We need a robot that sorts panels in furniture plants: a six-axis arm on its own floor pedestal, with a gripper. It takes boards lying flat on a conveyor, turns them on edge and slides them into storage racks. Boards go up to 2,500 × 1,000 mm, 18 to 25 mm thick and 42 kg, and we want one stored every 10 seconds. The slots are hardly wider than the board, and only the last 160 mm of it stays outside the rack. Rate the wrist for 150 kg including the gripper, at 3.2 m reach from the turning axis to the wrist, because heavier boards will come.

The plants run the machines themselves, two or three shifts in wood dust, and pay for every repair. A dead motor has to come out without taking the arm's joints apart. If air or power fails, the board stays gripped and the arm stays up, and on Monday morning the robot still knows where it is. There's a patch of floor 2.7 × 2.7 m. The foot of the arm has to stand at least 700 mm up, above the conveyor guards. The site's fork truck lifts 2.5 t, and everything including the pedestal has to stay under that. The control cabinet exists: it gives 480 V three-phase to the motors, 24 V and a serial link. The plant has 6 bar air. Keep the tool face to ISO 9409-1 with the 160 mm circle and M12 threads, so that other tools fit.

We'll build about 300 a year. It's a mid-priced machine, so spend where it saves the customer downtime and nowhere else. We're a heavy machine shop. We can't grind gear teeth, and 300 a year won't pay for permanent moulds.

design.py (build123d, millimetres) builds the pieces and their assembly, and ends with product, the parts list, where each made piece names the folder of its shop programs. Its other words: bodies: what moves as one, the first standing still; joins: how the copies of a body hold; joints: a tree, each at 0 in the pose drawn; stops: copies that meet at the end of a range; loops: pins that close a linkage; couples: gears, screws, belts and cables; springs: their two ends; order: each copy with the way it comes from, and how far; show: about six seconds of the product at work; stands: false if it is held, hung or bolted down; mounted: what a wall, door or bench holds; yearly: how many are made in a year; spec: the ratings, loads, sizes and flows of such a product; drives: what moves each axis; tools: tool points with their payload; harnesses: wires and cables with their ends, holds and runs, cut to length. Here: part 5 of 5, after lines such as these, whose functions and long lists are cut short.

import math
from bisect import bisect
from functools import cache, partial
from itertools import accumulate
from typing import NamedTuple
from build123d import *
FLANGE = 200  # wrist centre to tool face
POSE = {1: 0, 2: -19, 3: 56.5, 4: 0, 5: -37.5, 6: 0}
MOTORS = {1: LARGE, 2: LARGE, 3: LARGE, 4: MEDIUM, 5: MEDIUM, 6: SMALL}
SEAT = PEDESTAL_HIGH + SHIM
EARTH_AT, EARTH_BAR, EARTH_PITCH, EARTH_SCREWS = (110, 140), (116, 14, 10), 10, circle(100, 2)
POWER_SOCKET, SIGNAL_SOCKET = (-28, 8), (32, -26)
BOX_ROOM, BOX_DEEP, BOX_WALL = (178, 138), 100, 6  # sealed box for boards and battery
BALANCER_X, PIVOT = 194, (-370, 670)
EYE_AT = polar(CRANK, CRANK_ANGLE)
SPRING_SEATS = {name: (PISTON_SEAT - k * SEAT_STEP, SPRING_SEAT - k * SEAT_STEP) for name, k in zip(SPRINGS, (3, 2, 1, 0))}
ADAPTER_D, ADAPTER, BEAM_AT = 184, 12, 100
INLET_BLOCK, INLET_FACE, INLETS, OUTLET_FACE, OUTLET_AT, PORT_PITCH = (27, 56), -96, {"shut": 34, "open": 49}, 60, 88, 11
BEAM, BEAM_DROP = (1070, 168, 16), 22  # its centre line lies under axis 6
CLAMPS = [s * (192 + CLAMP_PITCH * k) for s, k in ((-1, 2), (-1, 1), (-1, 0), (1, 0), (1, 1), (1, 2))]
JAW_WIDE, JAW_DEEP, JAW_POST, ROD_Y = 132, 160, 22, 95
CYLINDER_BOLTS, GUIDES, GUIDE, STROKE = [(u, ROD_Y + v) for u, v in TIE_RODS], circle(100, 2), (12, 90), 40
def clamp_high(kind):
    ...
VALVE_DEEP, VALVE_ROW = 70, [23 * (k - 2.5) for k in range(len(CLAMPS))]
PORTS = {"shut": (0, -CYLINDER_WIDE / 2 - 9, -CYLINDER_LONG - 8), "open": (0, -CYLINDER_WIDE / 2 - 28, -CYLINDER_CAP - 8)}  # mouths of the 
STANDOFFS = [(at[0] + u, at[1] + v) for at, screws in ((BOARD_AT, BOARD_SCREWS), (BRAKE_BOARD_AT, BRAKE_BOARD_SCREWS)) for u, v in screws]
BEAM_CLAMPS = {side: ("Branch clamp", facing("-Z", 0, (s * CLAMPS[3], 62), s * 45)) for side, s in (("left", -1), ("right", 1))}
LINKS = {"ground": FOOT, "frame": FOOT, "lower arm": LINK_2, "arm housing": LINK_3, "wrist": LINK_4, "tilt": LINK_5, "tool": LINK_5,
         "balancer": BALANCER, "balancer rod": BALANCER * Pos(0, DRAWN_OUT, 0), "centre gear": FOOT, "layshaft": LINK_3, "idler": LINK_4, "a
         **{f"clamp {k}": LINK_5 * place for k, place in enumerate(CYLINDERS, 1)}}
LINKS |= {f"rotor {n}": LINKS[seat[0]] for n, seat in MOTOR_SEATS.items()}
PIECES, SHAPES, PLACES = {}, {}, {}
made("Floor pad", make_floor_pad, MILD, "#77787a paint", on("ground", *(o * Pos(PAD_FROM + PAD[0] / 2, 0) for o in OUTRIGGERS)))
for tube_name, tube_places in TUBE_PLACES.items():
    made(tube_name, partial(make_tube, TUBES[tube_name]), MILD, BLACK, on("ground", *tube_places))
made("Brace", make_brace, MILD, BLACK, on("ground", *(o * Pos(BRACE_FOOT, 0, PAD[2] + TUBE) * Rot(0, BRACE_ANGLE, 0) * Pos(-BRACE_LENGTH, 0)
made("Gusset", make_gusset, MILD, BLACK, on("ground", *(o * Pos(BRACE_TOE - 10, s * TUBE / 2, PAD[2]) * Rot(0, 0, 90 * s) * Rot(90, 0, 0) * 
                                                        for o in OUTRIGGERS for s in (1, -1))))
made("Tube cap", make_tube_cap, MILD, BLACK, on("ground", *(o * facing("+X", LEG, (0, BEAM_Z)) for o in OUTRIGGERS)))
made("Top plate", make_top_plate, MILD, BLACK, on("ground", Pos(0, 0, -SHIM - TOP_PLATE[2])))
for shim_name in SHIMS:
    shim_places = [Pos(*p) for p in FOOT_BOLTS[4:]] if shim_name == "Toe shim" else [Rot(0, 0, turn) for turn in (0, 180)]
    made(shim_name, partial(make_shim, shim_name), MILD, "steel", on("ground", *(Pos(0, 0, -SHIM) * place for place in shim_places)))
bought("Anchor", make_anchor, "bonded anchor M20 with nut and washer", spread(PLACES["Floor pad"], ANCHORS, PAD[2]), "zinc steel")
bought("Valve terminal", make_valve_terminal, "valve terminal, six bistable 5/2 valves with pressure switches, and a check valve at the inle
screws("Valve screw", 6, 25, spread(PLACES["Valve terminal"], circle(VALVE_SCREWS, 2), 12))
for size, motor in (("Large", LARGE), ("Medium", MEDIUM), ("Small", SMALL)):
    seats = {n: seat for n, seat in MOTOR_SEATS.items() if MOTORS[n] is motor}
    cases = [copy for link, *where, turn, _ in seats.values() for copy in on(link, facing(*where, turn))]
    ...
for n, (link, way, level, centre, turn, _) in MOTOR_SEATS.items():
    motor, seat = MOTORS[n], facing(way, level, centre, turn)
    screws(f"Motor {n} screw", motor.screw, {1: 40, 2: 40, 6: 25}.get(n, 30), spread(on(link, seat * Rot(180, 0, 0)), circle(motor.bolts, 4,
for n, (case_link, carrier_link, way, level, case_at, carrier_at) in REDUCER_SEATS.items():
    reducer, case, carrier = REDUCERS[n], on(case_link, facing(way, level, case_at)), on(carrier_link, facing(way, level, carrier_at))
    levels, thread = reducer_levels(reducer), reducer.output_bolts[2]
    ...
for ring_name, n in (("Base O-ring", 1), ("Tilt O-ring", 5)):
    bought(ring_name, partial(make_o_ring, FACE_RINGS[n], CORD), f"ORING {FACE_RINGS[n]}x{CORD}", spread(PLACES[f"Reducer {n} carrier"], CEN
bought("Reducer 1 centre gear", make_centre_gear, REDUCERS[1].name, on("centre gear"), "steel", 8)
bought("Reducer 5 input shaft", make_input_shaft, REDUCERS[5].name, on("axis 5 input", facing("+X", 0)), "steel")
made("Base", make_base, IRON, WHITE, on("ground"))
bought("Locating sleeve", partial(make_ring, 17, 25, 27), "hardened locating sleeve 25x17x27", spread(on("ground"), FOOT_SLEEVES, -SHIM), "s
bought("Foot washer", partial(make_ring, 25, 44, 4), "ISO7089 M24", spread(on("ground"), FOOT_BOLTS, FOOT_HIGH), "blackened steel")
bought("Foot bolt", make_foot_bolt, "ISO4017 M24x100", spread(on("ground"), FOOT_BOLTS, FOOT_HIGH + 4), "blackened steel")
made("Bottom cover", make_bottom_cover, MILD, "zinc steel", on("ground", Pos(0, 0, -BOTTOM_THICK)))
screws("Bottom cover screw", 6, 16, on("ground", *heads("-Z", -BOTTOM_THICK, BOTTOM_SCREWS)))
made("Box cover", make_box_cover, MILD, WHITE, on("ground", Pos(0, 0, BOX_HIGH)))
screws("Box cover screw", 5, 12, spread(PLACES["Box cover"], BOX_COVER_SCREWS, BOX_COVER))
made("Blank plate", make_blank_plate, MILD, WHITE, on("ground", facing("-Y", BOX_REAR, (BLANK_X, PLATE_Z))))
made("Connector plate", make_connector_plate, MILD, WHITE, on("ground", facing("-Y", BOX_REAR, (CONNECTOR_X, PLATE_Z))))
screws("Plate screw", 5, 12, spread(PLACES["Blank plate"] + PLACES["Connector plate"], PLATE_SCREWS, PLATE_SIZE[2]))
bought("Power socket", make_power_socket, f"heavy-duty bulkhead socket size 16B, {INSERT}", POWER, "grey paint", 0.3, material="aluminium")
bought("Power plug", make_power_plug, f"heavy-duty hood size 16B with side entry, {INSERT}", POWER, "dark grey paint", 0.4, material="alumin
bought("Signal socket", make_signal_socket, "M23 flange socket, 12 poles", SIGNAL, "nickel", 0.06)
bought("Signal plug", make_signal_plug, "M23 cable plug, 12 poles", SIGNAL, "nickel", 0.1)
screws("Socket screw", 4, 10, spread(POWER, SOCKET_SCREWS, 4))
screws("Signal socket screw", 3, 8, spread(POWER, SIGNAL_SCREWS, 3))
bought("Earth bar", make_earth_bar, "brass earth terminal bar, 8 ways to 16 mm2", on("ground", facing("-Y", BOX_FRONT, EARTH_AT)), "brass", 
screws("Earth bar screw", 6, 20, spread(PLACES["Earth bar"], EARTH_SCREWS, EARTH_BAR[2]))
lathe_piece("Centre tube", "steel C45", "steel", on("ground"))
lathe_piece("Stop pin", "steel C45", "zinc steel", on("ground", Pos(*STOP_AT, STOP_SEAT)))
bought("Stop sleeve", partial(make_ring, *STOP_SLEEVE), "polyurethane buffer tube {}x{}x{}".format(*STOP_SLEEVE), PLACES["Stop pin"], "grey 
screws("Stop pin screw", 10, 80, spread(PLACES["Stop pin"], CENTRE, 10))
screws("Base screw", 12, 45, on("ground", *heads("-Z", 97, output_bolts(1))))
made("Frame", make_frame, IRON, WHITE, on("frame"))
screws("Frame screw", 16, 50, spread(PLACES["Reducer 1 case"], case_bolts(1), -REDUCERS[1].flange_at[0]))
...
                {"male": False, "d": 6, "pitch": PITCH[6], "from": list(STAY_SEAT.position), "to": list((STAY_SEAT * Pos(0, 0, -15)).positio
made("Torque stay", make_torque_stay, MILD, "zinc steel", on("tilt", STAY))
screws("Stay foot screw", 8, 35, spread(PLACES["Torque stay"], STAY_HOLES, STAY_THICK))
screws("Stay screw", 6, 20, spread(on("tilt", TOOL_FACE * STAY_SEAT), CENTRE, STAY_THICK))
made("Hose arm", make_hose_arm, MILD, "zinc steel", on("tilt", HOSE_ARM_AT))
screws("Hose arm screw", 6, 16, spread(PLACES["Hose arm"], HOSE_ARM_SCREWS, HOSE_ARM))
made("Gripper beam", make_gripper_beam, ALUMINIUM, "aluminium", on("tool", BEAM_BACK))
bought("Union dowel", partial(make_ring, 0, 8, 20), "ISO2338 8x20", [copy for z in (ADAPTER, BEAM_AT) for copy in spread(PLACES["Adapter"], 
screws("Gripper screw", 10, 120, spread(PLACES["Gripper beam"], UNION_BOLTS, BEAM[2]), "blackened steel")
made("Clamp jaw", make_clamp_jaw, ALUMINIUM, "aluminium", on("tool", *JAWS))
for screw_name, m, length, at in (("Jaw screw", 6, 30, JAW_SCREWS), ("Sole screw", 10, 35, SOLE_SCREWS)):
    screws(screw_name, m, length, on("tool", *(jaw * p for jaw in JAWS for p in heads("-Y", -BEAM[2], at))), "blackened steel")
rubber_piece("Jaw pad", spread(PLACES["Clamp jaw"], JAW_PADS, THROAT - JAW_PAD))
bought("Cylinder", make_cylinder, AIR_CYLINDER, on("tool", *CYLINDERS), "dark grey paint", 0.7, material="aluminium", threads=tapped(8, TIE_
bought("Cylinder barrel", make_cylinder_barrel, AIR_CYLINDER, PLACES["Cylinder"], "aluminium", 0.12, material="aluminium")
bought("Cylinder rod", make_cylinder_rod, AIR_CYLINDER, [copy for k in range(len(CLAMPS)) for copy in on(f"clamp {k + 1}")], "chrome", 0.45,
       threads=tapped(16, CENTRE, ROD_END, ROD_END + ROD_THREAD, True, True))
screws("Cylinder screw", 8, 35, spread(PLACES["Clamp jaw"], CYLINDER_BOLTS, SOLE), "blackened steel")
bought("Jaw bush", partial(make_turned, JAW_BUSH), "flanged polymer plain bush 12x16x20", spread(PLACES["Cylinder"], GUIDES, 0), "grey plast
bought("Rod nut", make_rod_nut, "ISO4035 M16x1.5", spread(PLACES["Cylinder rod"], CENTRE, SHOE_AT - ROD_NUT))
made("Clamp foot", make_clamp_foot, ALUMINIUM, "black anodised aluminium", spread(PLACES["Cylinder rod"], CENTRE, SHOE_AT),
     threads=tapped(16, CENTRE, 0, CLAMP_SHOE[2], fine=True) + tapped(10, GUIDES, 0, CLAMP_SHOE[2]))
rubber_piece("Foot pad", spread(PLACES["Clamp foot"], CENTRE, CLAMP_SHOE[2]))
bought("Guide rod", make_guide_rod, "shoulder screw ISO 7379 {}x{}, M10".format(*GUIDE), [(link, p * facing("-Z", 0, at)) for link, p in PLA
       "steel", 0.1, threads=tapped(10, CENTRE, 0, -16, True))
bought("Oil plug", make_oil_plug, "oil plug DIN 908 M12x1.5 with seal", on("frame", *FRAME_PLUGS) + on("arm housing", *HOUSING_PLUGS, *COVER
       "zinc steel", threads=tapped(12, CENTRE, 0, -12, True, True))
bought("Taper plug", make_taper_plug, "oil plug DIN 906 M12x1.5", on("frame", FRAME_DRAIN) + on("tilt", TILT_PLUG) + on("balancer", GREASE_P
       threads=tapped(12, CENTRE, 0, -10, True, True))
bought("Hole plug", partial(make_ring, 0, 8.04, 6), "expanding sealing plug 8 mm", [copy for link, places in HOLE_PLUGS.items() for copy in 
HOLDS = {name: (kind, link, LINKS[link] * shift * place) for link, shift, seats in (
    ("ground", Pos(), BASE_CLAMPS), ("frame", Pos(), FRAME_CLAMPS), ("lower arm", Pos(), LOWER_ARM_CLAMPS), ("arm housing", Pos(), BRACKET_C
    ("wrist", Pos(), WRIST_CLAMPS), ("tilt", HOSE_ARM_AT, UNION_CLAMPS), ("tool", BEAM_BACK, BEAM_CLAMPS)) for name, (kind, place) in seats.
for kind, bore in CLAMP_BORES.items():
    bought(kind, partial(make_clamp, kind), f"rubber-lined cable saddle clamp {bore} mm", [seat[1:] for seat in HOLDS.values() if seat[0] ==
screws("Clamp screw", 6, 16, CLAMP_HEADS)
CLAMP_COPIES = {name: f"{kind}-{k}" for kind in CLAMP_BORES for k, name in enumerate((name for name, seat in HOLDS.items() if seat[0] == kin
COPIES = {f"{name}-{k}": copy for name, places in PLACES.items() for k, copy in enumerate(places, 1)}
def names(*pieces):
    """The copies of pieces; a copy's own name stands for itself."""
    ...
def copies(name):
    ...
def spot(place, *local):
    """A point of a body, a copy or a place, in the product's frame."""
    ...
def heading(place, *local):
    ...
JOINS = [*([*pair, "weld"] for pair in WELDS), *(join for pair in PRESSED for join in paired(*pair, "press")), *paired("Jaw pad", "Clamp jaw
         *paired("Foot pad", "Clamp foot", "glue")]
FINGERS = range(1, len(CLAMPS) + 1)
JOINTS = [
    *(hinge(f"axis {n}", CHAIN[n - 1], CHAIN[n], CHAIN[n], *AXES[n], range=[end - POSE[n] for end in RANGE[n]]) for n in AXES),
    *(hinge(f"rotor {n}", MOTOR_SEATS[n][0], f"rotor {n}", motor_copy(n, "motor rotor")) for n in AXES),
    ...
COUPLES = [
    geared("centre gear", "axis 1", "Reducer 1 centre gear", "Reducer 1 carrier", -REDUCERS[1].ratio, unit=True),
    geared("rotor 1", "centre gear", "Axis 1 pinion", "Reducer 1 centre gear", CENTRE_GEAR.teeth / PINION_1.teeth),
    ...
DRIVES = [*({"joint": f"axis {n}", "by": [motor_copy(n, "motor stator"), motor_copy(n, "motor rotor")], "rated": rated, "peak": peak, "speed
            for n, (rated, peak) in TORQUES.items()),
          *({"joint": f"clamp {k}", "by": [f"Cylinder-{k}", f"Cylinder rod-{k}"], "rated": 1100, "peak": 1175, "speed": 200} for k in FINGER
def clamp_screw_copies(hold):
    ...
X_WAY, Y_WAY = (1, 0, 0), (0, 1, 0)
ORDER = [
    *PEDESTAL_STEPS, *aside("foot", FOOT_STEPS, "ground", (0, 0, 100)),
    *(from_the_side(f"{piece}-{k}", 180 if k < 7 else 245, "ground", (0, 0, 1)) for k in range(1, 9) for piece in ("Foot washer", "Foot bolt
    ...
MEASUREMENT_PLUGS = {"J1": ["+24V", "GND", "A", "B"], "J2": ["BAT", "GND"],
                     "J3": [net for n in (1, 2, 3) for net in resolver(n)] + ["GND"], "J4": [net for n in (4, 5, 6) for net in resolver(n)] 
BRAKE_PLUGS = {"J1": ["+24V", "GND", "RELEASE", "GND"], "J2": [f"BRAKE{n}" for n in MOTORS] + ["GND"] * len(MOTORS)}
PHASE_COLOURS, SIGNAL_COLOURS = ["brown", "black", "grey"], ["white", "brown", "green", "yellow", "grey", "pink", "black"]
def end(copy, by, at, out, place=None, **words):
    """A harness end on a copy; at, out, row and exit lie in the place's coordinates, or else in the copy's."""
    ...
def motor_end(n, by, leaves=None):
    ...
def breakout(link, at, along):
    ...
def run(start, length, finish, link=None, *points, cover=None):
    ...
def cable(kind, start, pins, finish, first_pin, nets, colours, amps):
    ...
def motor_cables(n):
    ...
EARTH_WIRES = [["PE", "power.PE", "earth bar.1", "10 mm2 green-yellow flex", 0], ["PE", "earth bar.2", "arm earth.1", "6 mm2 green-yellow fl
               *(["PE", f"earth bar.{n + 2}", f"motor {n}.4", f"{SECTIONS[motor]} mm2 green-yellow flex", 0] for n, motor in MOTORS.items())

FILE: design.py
ARM_ENDS = {
    "power": end("Connector plate-1", "heavy-duty 27", (*POWER_SOCKET, -14), (0, 0, -1), "Power socket-1", drawn="Power socket-1", amps=40, fitted_in_place=True),
    "earth bar": end("Earth bar-1", "ferrule", (0, 0, EARTH_BAR[2]), (0, 0, 1), row=(-1, 0, 0), pitch=EARTH_PITCH),
    "arm earth": end("Earth screw-1", "ring M6", (0, 0, -1), (0, 1, 0), row=(0, 0, 1)),
    "signal": end("Connector plate-1", "M23 12", (0, 0, -16), (0, 0, -1), "Signal socket-1", drawn="Signal socket-1", fitted_in_place=True),
    **{name: {"board": "Measurement board-1", "ref": ref} for name, ref in (("bus", "J1"), ("resolvers 1-3", "J3"), ("resolvers 4-6", "J4"))},
    **{name: {"board": "Brake board-1", "ref": ref, "keyed": "by its label"} for name, ref in (("brake supply", "J1"), ("brakes", "J2"))},
    **{f"motor {n}": motor_end(n, *plug) for n, plug in enumerate(
        [("M23 13", (0, 0, -1)), ("M23 13", (0.8, 0, -0.6)), ("M23 13",), ("M23 13",), ("Mini-Fit 2x7", (0, 0.8, -0.6)), ("Mini-Fit 2x7",)], 1)},
    **{f"valve {k}": end("Valve terminal-1", "fitting", (x, -60, 45), (0, -1, 0), row=(0, 0, 1), pitch=14) for k, x in zip(FINGERS, VALVE_ROW)},
    **{f"{port} inlets": end("Union stator-1", "fitting", (INLET_FACE, 0, z), (-1, 0, 0), row=Y_WAY, pitch=PORT_PITCH) for port, z in INLETS.items()},
}
CLAMP_HOLDS = {name: {"by": copy, "at": spot(copy, 0, 0, clamp_high(HOLDS[name][0])), "along": heading(copy, *X_WAY)} for name, copy in CLAMP_COPIES.items()}
ARM_HOLDS = {
    **{name: hold for name, hold in CLAMP_HOLDS.items() if name not in BEAM_CLAMPS},
    "board box": {"by": "Box gland-1", "at": spot("Box gland-1", 0, 0, BOX_WALL / 2), "along": heading("Box gland-1")},
    "tower split": breakout("frame", (-8, 212, 516), (-1, 4, 0)),
    "valve split": breakout("ground", (-235, -520, -95), (4, -1, 3)),
    "box split": breakout("ground", (8, -385, 44), (-1, 3, -0.5)),
    "trunnion": {"by": "Trunnion grommet-1", "at": spot("Trunnion grommet-1", 0, 0, GROMMET[2] / 2), "along": heading("Trunnion grommet-1"), "after": "Trunnion grommet-1"},
    "housing split": breakout("arm housing", (-165, 215, 290), (-4, 2, -9)),
}
ARM_RUNS = [
    run("power", 220, "box split", cover="ties"), run("signal", 265, "box split"), *(run(f"valve {k}", 268 - 23 * k, "valve split") for k in FINGERS),
    run("valve split", 410, "box split", "ground", (-160, -545, 10), (-125, -490, 62), cover="ties"),
    run("earth bar", 260, "box split", "ground", (100, -400, 135), (50, -445, 90), cover="ties"), run("box split", 48, "foot", cover="ties"),
    run("foot", 990, "tower", "ground", (0, -200, 35), (0, -50, 45), (0, 0, 150), (0, 0, 400), (0, 50, 500)),  # untied and greased: each cable twists by itself over the whole length, about 170 degrees a metre, and at 7 mm bears 250
    run("tower", 63, "tower split", cover="ties"), run("tower split", 145, "board box", cover="ties"),
    *(run("board box", length, plug) for plug, length in (("bus", 150), ("resolvers 1-3", 165), ("resolvers 4-6", 138), ("brake supply", 152), ("brakes", 132))),
    run("tower split", 615, "motor 1", "frame", (-55, 250, 475), (-100, 190, 480), (-105, 80, 490), (-170, -30, 490), cover="sleeve"),
    run("tower split", 680, "motor 2", "frame", (-50, 250, 560), (-100, 190, 565), (-115, 70, 555), (-200, 45, 610), (-260, 150, 710), cover="sleeve"),
    run("tower split", 185, "shoulder", "frame", (30, 260, 500), cover="ties"),
    run("shoulder", 555, "hub", "frame", (300, 300, 485), (375, 350, 580), (355, 345, 700), cover="sleeve"),
    run("hub", 1285, "head", "lower arm", (290, 0, 200), (300, 0, 620), (335, 0, 1100), cover="ties"),
    run("hub", 275, "arm earth", "lower arm", (270, -45, 100), (195, -74, 80)),
    run("head", 740, "elbow", "lower arm", (440, 70, 1400), (400, 250, 1410), (290, 395, 1335), cover="ties"),
    run("elbow", 207, "barrel", cover="ties"), run("barrel", 170, "housing split", cover="ties"),
    run("housing split", 350, "motor 3", "arm housing", (-180, 235, 80), cover="ties"),
    run("housing split", 230, "motor 4", "arm housing", (-215, 265, 195), cover="ties"),
    run("housing split", 625, "gear case", "arm housing", (-200, 205, 110), (-220, 80, 40), (-215, -70, 5), cover="sleeve"),
    run("gear case", 2140, "cheek", "arm housing", (-175, -290, 30), (-90, -335, 130), (-10, -265, 185), (0, 300, 195), (0, 900, 200), (-110, 1185, 230), (-140, 1280, 238), cover="sleeve"),
    run("cheek", 330, "motor 5", "wrist", (-142, -105, -15), (-140, -165, -72), (-135, -250, -58), cover="ties"),
    run("cheek", 410, "trunnion", "wrist", (-145, -90, 70), (-148, 0, 90), (-152, 65, 55), (-155, 45, 5), cover="sleeve"), run("trunnion", 42, "motor 6"),
    run("housing split", 135, "hose top", cover="ties"),
    run("hose top", 2450, "hose end", "tilt", (-220, -760, 450), (-270, -400, -200), (-290, -120, -570), (-290, 150, -420), (-295, 235, -150), cover="ties"),
    *(run("hose end", 140, f"{port} inlets") for port in INLETS),
]
HOSE = {"kind": "PU hose 6x4 white", "d": 6}
ARM_CABLES = [*(motor_cable for n in MOTORS for motor_cable in motor_cables(n)),
              cable("0.75 robot cable", "power", (19, 20, 21), "brake supply", 1, BRAKE_PLUGS["J1"], ["red", "blue", "white"], 3.8),
              cable("0.25 screened robot cable", "signal", range(1, 5), "bus", 1, MEASUREMENT_PLUGS["J1"], SIGNAL_COLOURS, 0.2),
              *({**HOSE, "from": f"valve {k}", "to": f"{port} inlets"} for k in FINGERS for port in INLETS)]
HOSE_LENGTHS = {CLAMPS[3]: (520, 400), CLAMPS[4]: (700, 600), CLAMPS[5]: (860, 800)}  # from the beam's clamp to the lower and the upper port


def gripper_hoses(side, s):
    """From the union's rotor to the three cylinders of one side."""
    ways = [(k, x, port, length) for k, x in zip(FINGERS, CLAMPS) if x * s > 0 for port, length in zip(PORTS, HOSE_LENGTHS[abs(x)])]
    ends = {f"cylinder {k} {port}": end(f"Cylinder-{k}", "fitting", PORTS[port], (0, 0, -1)) for k, _, port, _ in ways}
    return {"name": f"Gripper {side}", "after": "Gripper screw-1", "holds": {side: CLAMP_HOLDS[side]},
            "ends": {"outlets": end("Union rotor-1", "fitting", (s * OUTLET_FACE, 0, OUTLET_AT), (s, 0, 0), row=Y_WAY, pitch=PORT_PITCH), **ends},
            "runs": [run("outlets", 155, side), *(run(side, length, f"cylinder {k} {port}", "tool", (s * 250, 285, -190), ((s * 260 + x) / 2, 330, -150 - 0.38 * length + 50 * (port == "open")))
                                                for k, x, port, length in ways)],
            "cables": [{**HOSE, "from": "outlets", "to": name} for name in ends]}


def floor_lead(name, kind, d, start, length, *points):
    """It hangs to the floor, and goes on to the cabinet from the last point."""
    away = {"by": "open", "at": spot("ground", *points[-1], d / 2 + 1 - SEAT), "out": [0, 1, 0]}
    return {"name": name, "ends": {"robot": start, "cabinet": away}, "runs": [run("robot", length, "cabinet", "ground", *points[:-1])],
            "cables": [{"kind": kind, "d": d, "from": "robot", "to": "cabinet"}]}


HARNESSES = [
    {"name": "Arm", "after": clamp_screw_copies("cheek")[0], "ends": ARM_ENDS, "holds": ARM_HOLDS, "runs": ARM_RUNS, "cables": ARM_CABLES, "wires": EARTH_WIRES},
    gripper_hoses("left", -1), gripper_hoses("right", 1),
    {"name": "Battery lead", "after": "Battery screw-1", "runs": [run("battery", 150, "board")],
     "ends": {"battery": end("Battery-1", "lead", (0, -18, 20), (0, -1, 0), row=X_WAY), "board": {"board": "Measurement board-1", "ref": "J2"}},
     "wires": [["BAT", "battery.1", "board.1", "AWG24 red", 0.01], ["GND", "battery.2", "board.2", "AWG24 black", 0.01]]},
    floor_lead("Power cable", "grey robot power cable", 18, end("Power socket-1", "heavy-duty 27", (POWER_SOCKET[0], POWER_SOCKET[1] - 70, 60), (0, -1, 0), drawn="Power plug-1", amps=40),
               1020, (110, -560, -250), (60, -600, -680), (40, -800)),
    floor_lead("Signal cable", "grey robot signal cable", 8, end("Signal socket-1", "M23 12", (0, 0, 68), (0, 0, 1), drawn="Signal plug-1"),
               1060, (205, -620, 0), (130, -640, -700), (110, -800)),
    floor_lead("Air supply", "PU hose 10x7 blue", 10, end("Valve terminal-1", "fitting", (70, -41, 40), X_WAY),
               1450, (0, -435, -95), (240, -440, -140), (305, -450, -350), (230, -560, -740), (180, -800)),
    floor_lead("Valve cable", "black valve control cable", 9, end("Valve terminal-1", "lead", (70, -41, 20), X_WAY), 1060, (-225, -420, -140), (-220, -480, -720), (-190, -800)),
]

# The robot takes an 18 mm panel off the conveyor, turns it on edge and slides it into a rack.
SHUT, OPEN = ({f"clamp {k}": stroke for k in FINGERS} for stroke in (STROKE - 18, 0))


def pose(*angles):
    return {f"axis {n}": angle - POSE[n] for n, angle in enumerate(angles, 1)}


SHOW = [{"move": pose(0, 18, 30, 0, -48, 0), "seconds": 1}, {"move": SHUT, "seconds": 0.4}, {"move": pose(0, -25, 40, 0, -15, 0), "seconds": 0.9},
        {"move": pose(-95, -25, 40, 55, -25, 38), "seconds": 1.4}, {"move": pose(-95, 35, -10, 41, -32, 54), "seconds": 1.1}, {"move": OPEN, "seconds": 0.4},
        {"move": pose(-95, -19, 45, 40, -32, 55), "seconds": 0.9}, {"move": pose(*POSE.values()), "seconds": 1.3}]

if __name__ == "__main__":
    assembly = Compound(children=[
        *copies("Floor pad"),  # Floor pad
        *copies("Cross beam"),  # Cross beam
        *copies("Leg"),  # Leg
        *copies("Side rail"),  # Side rail
        *copies("Cross rail"),  # Cross rail
        *copies("Post"),  # Post
        *copies("Brace"),  # Brace
        *copies("Gusset"),  # Gusset
        *copies("Tube cap"),  # Tube cap
        *copies("Top plate"),  # Top plate
        *copies("Shim"),  # Shim
        *copies("Sleeve shim"),  # Sleeve shim
        *copies("Toe shim"),  # Toe shim
        *copies("Anchor"),  # Anchor
        *copies("Valve terminal"),  # Valve terminal
        *copies("Valve screw"),  # Valve screw
        *copies("Large motor case"),  # Large motor case
        *copies("Large motor stator"),  # Large motor stator
        *copies("Large motor rotor"),  # Large motor rotor
        *copies("Large motor bearing"),  # Large motor bearing
        *copies("Large motor brake"),  # Large motor brake
        *copies("Large motor resolver"),  # Large motor resolver
        *copies("Large motor seal"),  # Large motor seal
        *copies("Large O-ring"),  # Large O-ring
        *copies("Medium motor case"),  # Medium motor case
        *copies("Medium motor stator"),  # Medium motor stator
        *copies("Medium motor rotor"),  # Medium motor rotor
        *copies("Medium motor bearing"),  # Medium motor bearing
        *copies("Medium motor brake"),  # Medium motor brake
        *copies("Medium motor resolver"),  # Medium motor resolver
        *copies("Medium motor seal"),  # Medium motor seal
        *copies("Medium O-ring"),  # Medium O-ring
        *copies("Small motor case"),  # Small motor case
        *copies("Small motor stator"),  # Small motor stator
        *copies("Small motor rotor"),  # Small motor rotor
        *copies("Small motor bearing"),  # Small motor bearing
        *copies("Small motor brake"),  # Small motor brake
        *copies("Small motor resolver"),  # Small motor resolver
        *copies("Small motor seal"),  # Small motor seal
        *copies("Small O-ring"),  # Small O-ring
        *copies("Motor 1 screw"),  # Motor 1 screw
        *copies("Motor 2 screw"),  # Motor 2 screw
        *copies("Motor 3 screw"),  # Motor 3 screw
        *copies("Motor 4 screw"),  # Motor 4 screw
        *copies("Motor 5 screw"),  # Motor 5 screw
        *copies("Motor 6 screw"),  # Motor 6 screw
        *copies("Reducer 1 case"),  # Reducer 1 case
        *copies("Reducer 1 carrier"),  # Reducer 1 carrier
        *copies("Reducer 1 main bearing"),  # Reducer 1 main bearing
        *copies("Reducer 1 cycloid disc"),  # Reducer 1 cycloid disc
        *copies("Reducer 1 eccentric shaft"),  # Reducer 1 eccentric shaft
        *copies("Reducer 1 seal"),  # Reducer 1 seal
        *copies("Axis 1 O-ring"),  # Axis 1 O-ring
        *copies("Reducer 2 case"),  # Reducer 2 case
        *copies("Reducer 2 carrier"),  # Reducer 2 carrier
        *copies("Reducer 2 main bearing"),  # Reducer 2 main bearing
        *copies("Reducer 2 cycloid disc"),  # Reducer 2 cycloid disc
        *copies("Reducer 2 eccentric shaft"),  # Reducer 2 eccentric shaft
        *copies("Reducer 2 seal"),  # Reducer 2 seal
        *copies("Axis 2 O-ring"),  # Axis 2 O-ring
        *copies("Input gear 2"),  # Input gear 2
        *copies("Reducer 3 case"),  # Reducer 3 case
        *copies("Reducer 3 carrier"),  # Reducer 3 carrier
        *copies("Reducer 3 main bearing"),  # Reducer 3 main bearing
        *copies("Reducer 3 cycloid disc"),  # Reducer 3 cycloid disc
        *copies("Reducer 3 eccentric shaft"),  # Reducer 3 eccentric shaft
        *copies("Reducer 3 seal"),  # Reducer 3 seal
        *copies("Axis 3 O-ring"),  # Axis 3 O-ring
        *copies("Input gear 3"),  # Input gear 3
        *copies("Reducer 5 case"),  # Reducer 5 case
        *copies("Reducer 5 carrier"),  # Reducer 5 carrier
        *copies("Reducer 5 main bearing"),  # Reducer 5 main bearing
        *copies("Reducer 5 cycloid disc"),  # Reducer 5 cycloid disc
        *copies("Reducer 5 eccentric shaft"),  # Reducer 5 eccentric shaft
        *copies("Reducer 5 seal"),  # Reducer 5 seal
        *copies("Axis 5 O-ring"),  # Axis 5 O-ring
        *copies("Reducer 6 case"),  # Reducer 6 case
        *copies("Reducer 6 carrier"),  # Reducer 6 carrier
        *copies("Reducer 6 main bearing"),  # Reducer 6 main bearing
        *copies("Reducer 6 cycloid disc"),  # Reducer 6 cycloid disc
        *copies("Reducer 6 eccentric shaft"),  # Reducer 6 eccentric shaft
        *copies("Reducer 6 seal"),  # Reducer 6 seal
        *copies("Axis 6 O-ring"),  # Axis 6 O-ring
        *copies("Input gear 6"),  # Input gear 6
        *copies("Base O-ring"),  # Base O-ring
        *copies("Tilt O-ring"),  # Tilt O-ring
        *copies("Reducer 1 centre gear"),  # Reducer 1 centre gear
        *copies("Reducer 5 input shaft"),  # Reducer 5 input shaft
        *copies("Base"),  # Base
        *copies("Locating sleeve"),  # Locating sleeve
        *copies("Foot washer"),  # Foot washer
        *copies("Foot bolt"),  # Foot bolt
        *copies("Bottom cover"),  # Bottom cover
        *copies("Bottom cover screw"),  # Bottom cover screw
        *copies("Box cover"),  # Box cover
        *copies("Box cover screw"),  # Box cover screw
        *copies("Blank plate"),  # Blank plate
        *copies("Connector plate"),  # Connector plate
        *copies("Plate screw"),  # Plate screw
        *copies("Power socket"),  # Power socket
        *copies("Power plug"),  # Power plug
        *copies("Signal socket"),  # Signal socket
        *copies("Signal plug"),  # Signal plug
        *copies("Socket screw"),  # Socket screw
        *copies("Signal socket screw"),  # Signal socket screw
        *copies("Earth bar"),  # Earth bar
        *copies("Earth bar screw"),  # Earth bar screw
        *copies("Earth screw"),  # Earth screw
        *copies("Centre tube"),  # Centre tube
        *copies("Stop pin"),  # Stop pin
        *copies("Stop sleeve"),  # Stop sleeve
        *copies("Stop pin screw"),  # Stop pin screw
        *copies("Base screw"),  # Base screw
        *copies("Frame"),  # Frame
        *copies("Frame screw"),  # Frame screw
        *copies("Shoulder ring screw"),  # Shoulder ring screw
        *copies("Centre tube seal"),  # Centre tube seal
        *copies("Axis 1 pinion"),  # Axis 1 pinion
        *copies("Centre gear bearing inner ring"),  # Centre gear bearing inner ring
        *copies("Centre gear bearing outer ring"),  # Centre gear bearing outer ring
        *copies("Axis 2 damper"),  # Axis 2 damper
        *copies("Axis 2 damper screw"),  # Axis 2 damper screw
        *copies("Axis 3 damper"),  # Axis 3 damper
        *copies("Axis 3 damper screw"),  # Axis 3 damper screw
        *copies("Axis 5 damper"),  # Axis 5 damper
        *copies("Axis 5 damper screw"),  # Axis 5 damper screw
        *copies("Board box"),  # Board box
        *copies("Box gland"),  # Box gland
        *copies("Board cover"),  # Board cover
        *copies("Cover gasket"),  # Cover gasket
        *copies("Board cover screw"),  # Board cover screw
        *copies("Button guard"),  # Button guard
        *copies("Guard screw"),  # Guard screw
        *copies("Standoff"),  # Standoff
        *copies("Measurement board"),  # Measurement board
        *copies("Brake board"),  # Brake board
        *copies("Board screw"),  # Board screw
        *copies("Button boot"),  # Button boot
        *copies("Battery"),  # Battery
        *copies("Battery screw"),  # Battery screw
        *copies("Lower arm"),  # Lower arm
        *copies("Shoulder screw"),  # Shoulder screw
        *copies("Elbow screw"),  # Elbow screw
        *copies("Balancer housing"),  # Balancer housing
        *copies("End plate"),  # End plate
        *copies("End plate screw"),  # End plate screw
        *copies("End cap"),  # End cap
        *copies("End cap screw"),  # End cap screw
        *copies("Guide sleeve"),  # Guide sleeve
        *copies("Guide screw"),  # Guide screw
        *copies("Guide bush"),  # Guide bush
        *copies("Rod seal"),  # Rod seal
        *copies("Outer spring"),  # Outer spring
        *copies("Second spring"),  # Second spring
        *copies("Third spring"),  # Third spring
        *copies("Inner spring"),  # Inner spring
        *copies("Piston"),  # Piston
        *copies("Piston rod"),  # Piston rod
        *copies("Piston screw"),  # Piston screw
        *copies("Rod eye"),  # Rod eye
        *copies("Eye bearing inner ring"),  # Eye bearing inner ring
        *copies("Eye bearing outer ring"),  # Eye bearing outer ring
        *copies("Seal ring"),  # Seal ring
        *copies("Eye seal"),  # Eye seal
        *copies("Eye spacer"),  # Eye spacer
        *copies("Front shaft"),  # Front shaft
        *copies("Front shaft screw"),  # Front shaft screw
        *copies("Pivot spacer"),  # Pivot spacer
        *copies("Pivot bearing inner ring"),  # Pivot bearing inner ring
        *copies("Pivot bearing outer ring"),  # Pivot bearing outer ring
        *copies("Rear shaft"),  # Rear shaft
        *copies("Rear shaft screw"),  # Rear shaft screw
        *copies("Pivot cap"),  # Pivot cap
        *copies("Ear screw"),  # Ear screw
        *copies("Arm housing"),  # Arm housing
        *copies("Elbow ring screw"),  # Elbow ring screw
        *copies("Gear cover"),  # Gear cover
        *copies("Gear cover gasket"),  # Gear cover gasket
        *copies("Cover dowel"),  # Cover dowel
        *copies("Gear cover screw"),  # Gear cover screw
        *copies("Arm tube"),  # Arm tube
        *copies("Wear sleeve"),  # Wear sleeve
        *copies("Front tube bearing inner ring"),  # Front tube bearing inner ring
        *copies("Front tube bearing outer ring"),  # Front tube bearing outer ring
        *copies("Rear tube bearing inner ring"),  # Rear tube bearing inner ring
        *copies("Rear tube bearing outer ring"),  # Rear tube bearing outer ring
        *copies("Front tube seal"),  # Front tube seal
        *copies("Rear tube seal"),  # Rear tube seal
        *copies("Tube wheel"),  # Tube wheel
        *copies("Preload shim"),  # Preload shim
        *copies("Tube O-ring"),  # Tube O-ring
        *copies("Tube wheel screw"),  # Tube wheel screw

        *copies("Wheel dowel"),  # Wheel dowel
        *copies("Cable liner"),  # Cable liner
        *copies("Layshaft"),  # Layshaft
        *copies("Lay wheel"),  # Lay wheel
        *copies("Parallel key"),  # Parallel key
        *copies("Layshaft bearing inner ring"),  # Layshaft bearing inner ring
        *copies("Layshaft bearing outer ring"),  # Layshaft bearing outer ring
        *copies("Axis 4 pinion"),  # Axis 4 pinion
        *copies("Cable bracket"),  # Cable bracket
        *copies("Bracket screw"),  # Bracket screw
        *copies("Wrist fork"),  # Wrist fork
        *copies("Wrist screw"),  # Wrist screw
        *copies("Wrist dowel"),  # Wrist dowel
        *copies("Gear lid"),  # Gear lid
        *copies("Gear lid gasket"),  # Gear lid gasket
        *copies("Cable lid"),  # Cable lid
        *copies("Gear lid screw"),  # Gear lid screw
        *copies("Cable lid screw"),  # Cable lid screw
        *copies("Axis 5 pinion"),  # Axis 5 pinion
        *copies("Axis 5 idler"),  # Axis 5 idler
        *copies("Axis 5 wheel"),  # Axis 5 wheel
        *copies("Idler bearing inner ring"),  # Idler bearing inner ring
        *copies("Idler bearing outer ring"),  # Idler bearing outer ring
        *copies("Idler circlip"),  # Idler circlip
        *copies("Idler pin"),  # Idler pin
        *copies("Idler spacer"),  # Idler spacer
        *copies("Idler screw"),  # Idler screw
        *copies("Cheek screw"),  # Cheek screw
        *copies("Tilt screw"),  # Tilt screw
        *copies("Support bearing inner ring"),  # Support bearing inner ring
        *copies("Support bearing outer ring"),  # Support bearing outer ring
        *copies("Trunnion"),  # Trunnion
        *copies("Trunnion screw"),  # Trunnion screw
        *copies("Trunnion grommet"),  # Trunnion grommet
        *copies("Tilt housing"),  # Tilt housing
        *copies("Motor cap"),  # Motor cap
        *copies("Motor cap gasket"),  # Motor cap gasket
        *copies("Motor cap screw"),  # Motor cap screw
        *copies("Hand screw"),  # Hand screw
        *copies("Tool disc"),  # Tool disc
        *copies("Tool disc screw"),  # Tool disc screw
        *copies("Gripper beam"),  # Gripper beam
        *copies("Adapter"),  # Adapter
        *copies("Adapter screw"),  # Adapter screw
        *copies("Union rotor"),  # Union rotor
        *copies("Union stator"),  # Union stator
        *copies("Union dowel"),  # Union dowel
        *copies("Torque stay"),  # Torque stay
        *copies("Stay foot screw"),  # Stay foot screw
        *copies("Stay screw"),  # Stay screw
        *copies("Hose arm"),  # Hose arm
        *copies("Hose arm screw"),  # Hose arm screw
        *copies("Tool dowel"),  # Tool dowel
        *copies("Gripper screw"),  # Gripper screw
        *copies("Clamp jaw"),  # Clamp jaw
        *copies("Jaw screw"),  # Jaw screw
        *copies("Jaw pad"),  # Jaw pad
        *copies("Cylinder"),  # Cylinder
        *copies("Cylinder rod"),  # Cylinder rod
        *copies("Cylinder screw"),  # Cylinder screw
        *copies("Cylinder barrel"),  # Cylinder barrel
        *copies("Sole screw"),  # Sole screw
        *copies("Jaw bush"),  # Jaw bush
        *copies("Rod nut"),  # Rod nut
        *copies("Clamp foot"),  # Clamp foot
        *copies("Foot pad"),  # Foot pad
        *copies("Guide rod"),  # Guide rod
        *copies("Oil plug"),  # Oil plug
        *copies("Taper plug"),  # Taper plug
        *copies("Hole plug"),  # Hole plug
        *copies("Trunk clamp"),  # Trunk clamp
        *copies("Hose clamp"),  # Hose clamp
        *copies("Branch clamp"),  # Branch clamp
        *copies("Clamp screw"),  # Clamp screw
    ])

ARM_KG, PEDESTAL_KG, GRIPPER_KG = 1280, 750, 30  # the last two are estimates
product = {
    "name": "Six-axis panel sorting robot",
    "yearly": 300,
    "pieces": PIECES,
    "bodies": {link: [name for name, (body_name, _) in COPIES.items() if body_name == link] for link in LINKS},
    "joins": JOINS,
    "joints": JOINTS,
    "loops": [{"between": ["balancer rod", "lower arm"], "at": spot("lower arm", BALANCER_X, *EYE_AT), "axis": [1, 0, 0]}],
    "couples": COUPLES,
    "drives": DRIVES,
    "springs": [{"copy": f"{name}-1", "from": ["balancer", spot("balancer", 0, front, 0)], "to": ["balancer rod", spot("balancer rod", 0, rear, 0)]}
                for name, (rear, front) in SPRING_SEATS.items()],
    "stops": [{"joint": f"clamp {k}", "at": at, "between": pair} for k in FINGERS
              for at, pair in ((0, [f"Cylinder rod-{k}", f"Cylinder-{k}"]), (STROKE, [f"Guide rod-{2 * k}", f"Jaw bush-{2 * k}"]))],
    "tools": [{"on": "Gripper beam-1", "at": spot("tool", 0, FLANGE + BEAM_AT + BEAM[2] + ROD_Y, 0), "payload_kg": 150 - GRIPPER_KG}],  # 150 kg with the gripper
    "harnesses": HARNESSES,
    "order": ORDER,
    "show": SHOW,
    "stands": False,
    "mounted": names("Floor pad", "Anchor"),
    "spec": {"grams": 1000 * (ARM_KG + PEDESTAL_KG + GRIPPER_KG), "volts": 480, "mates": [["Tool disc-1", "PCD 160"]]},
}
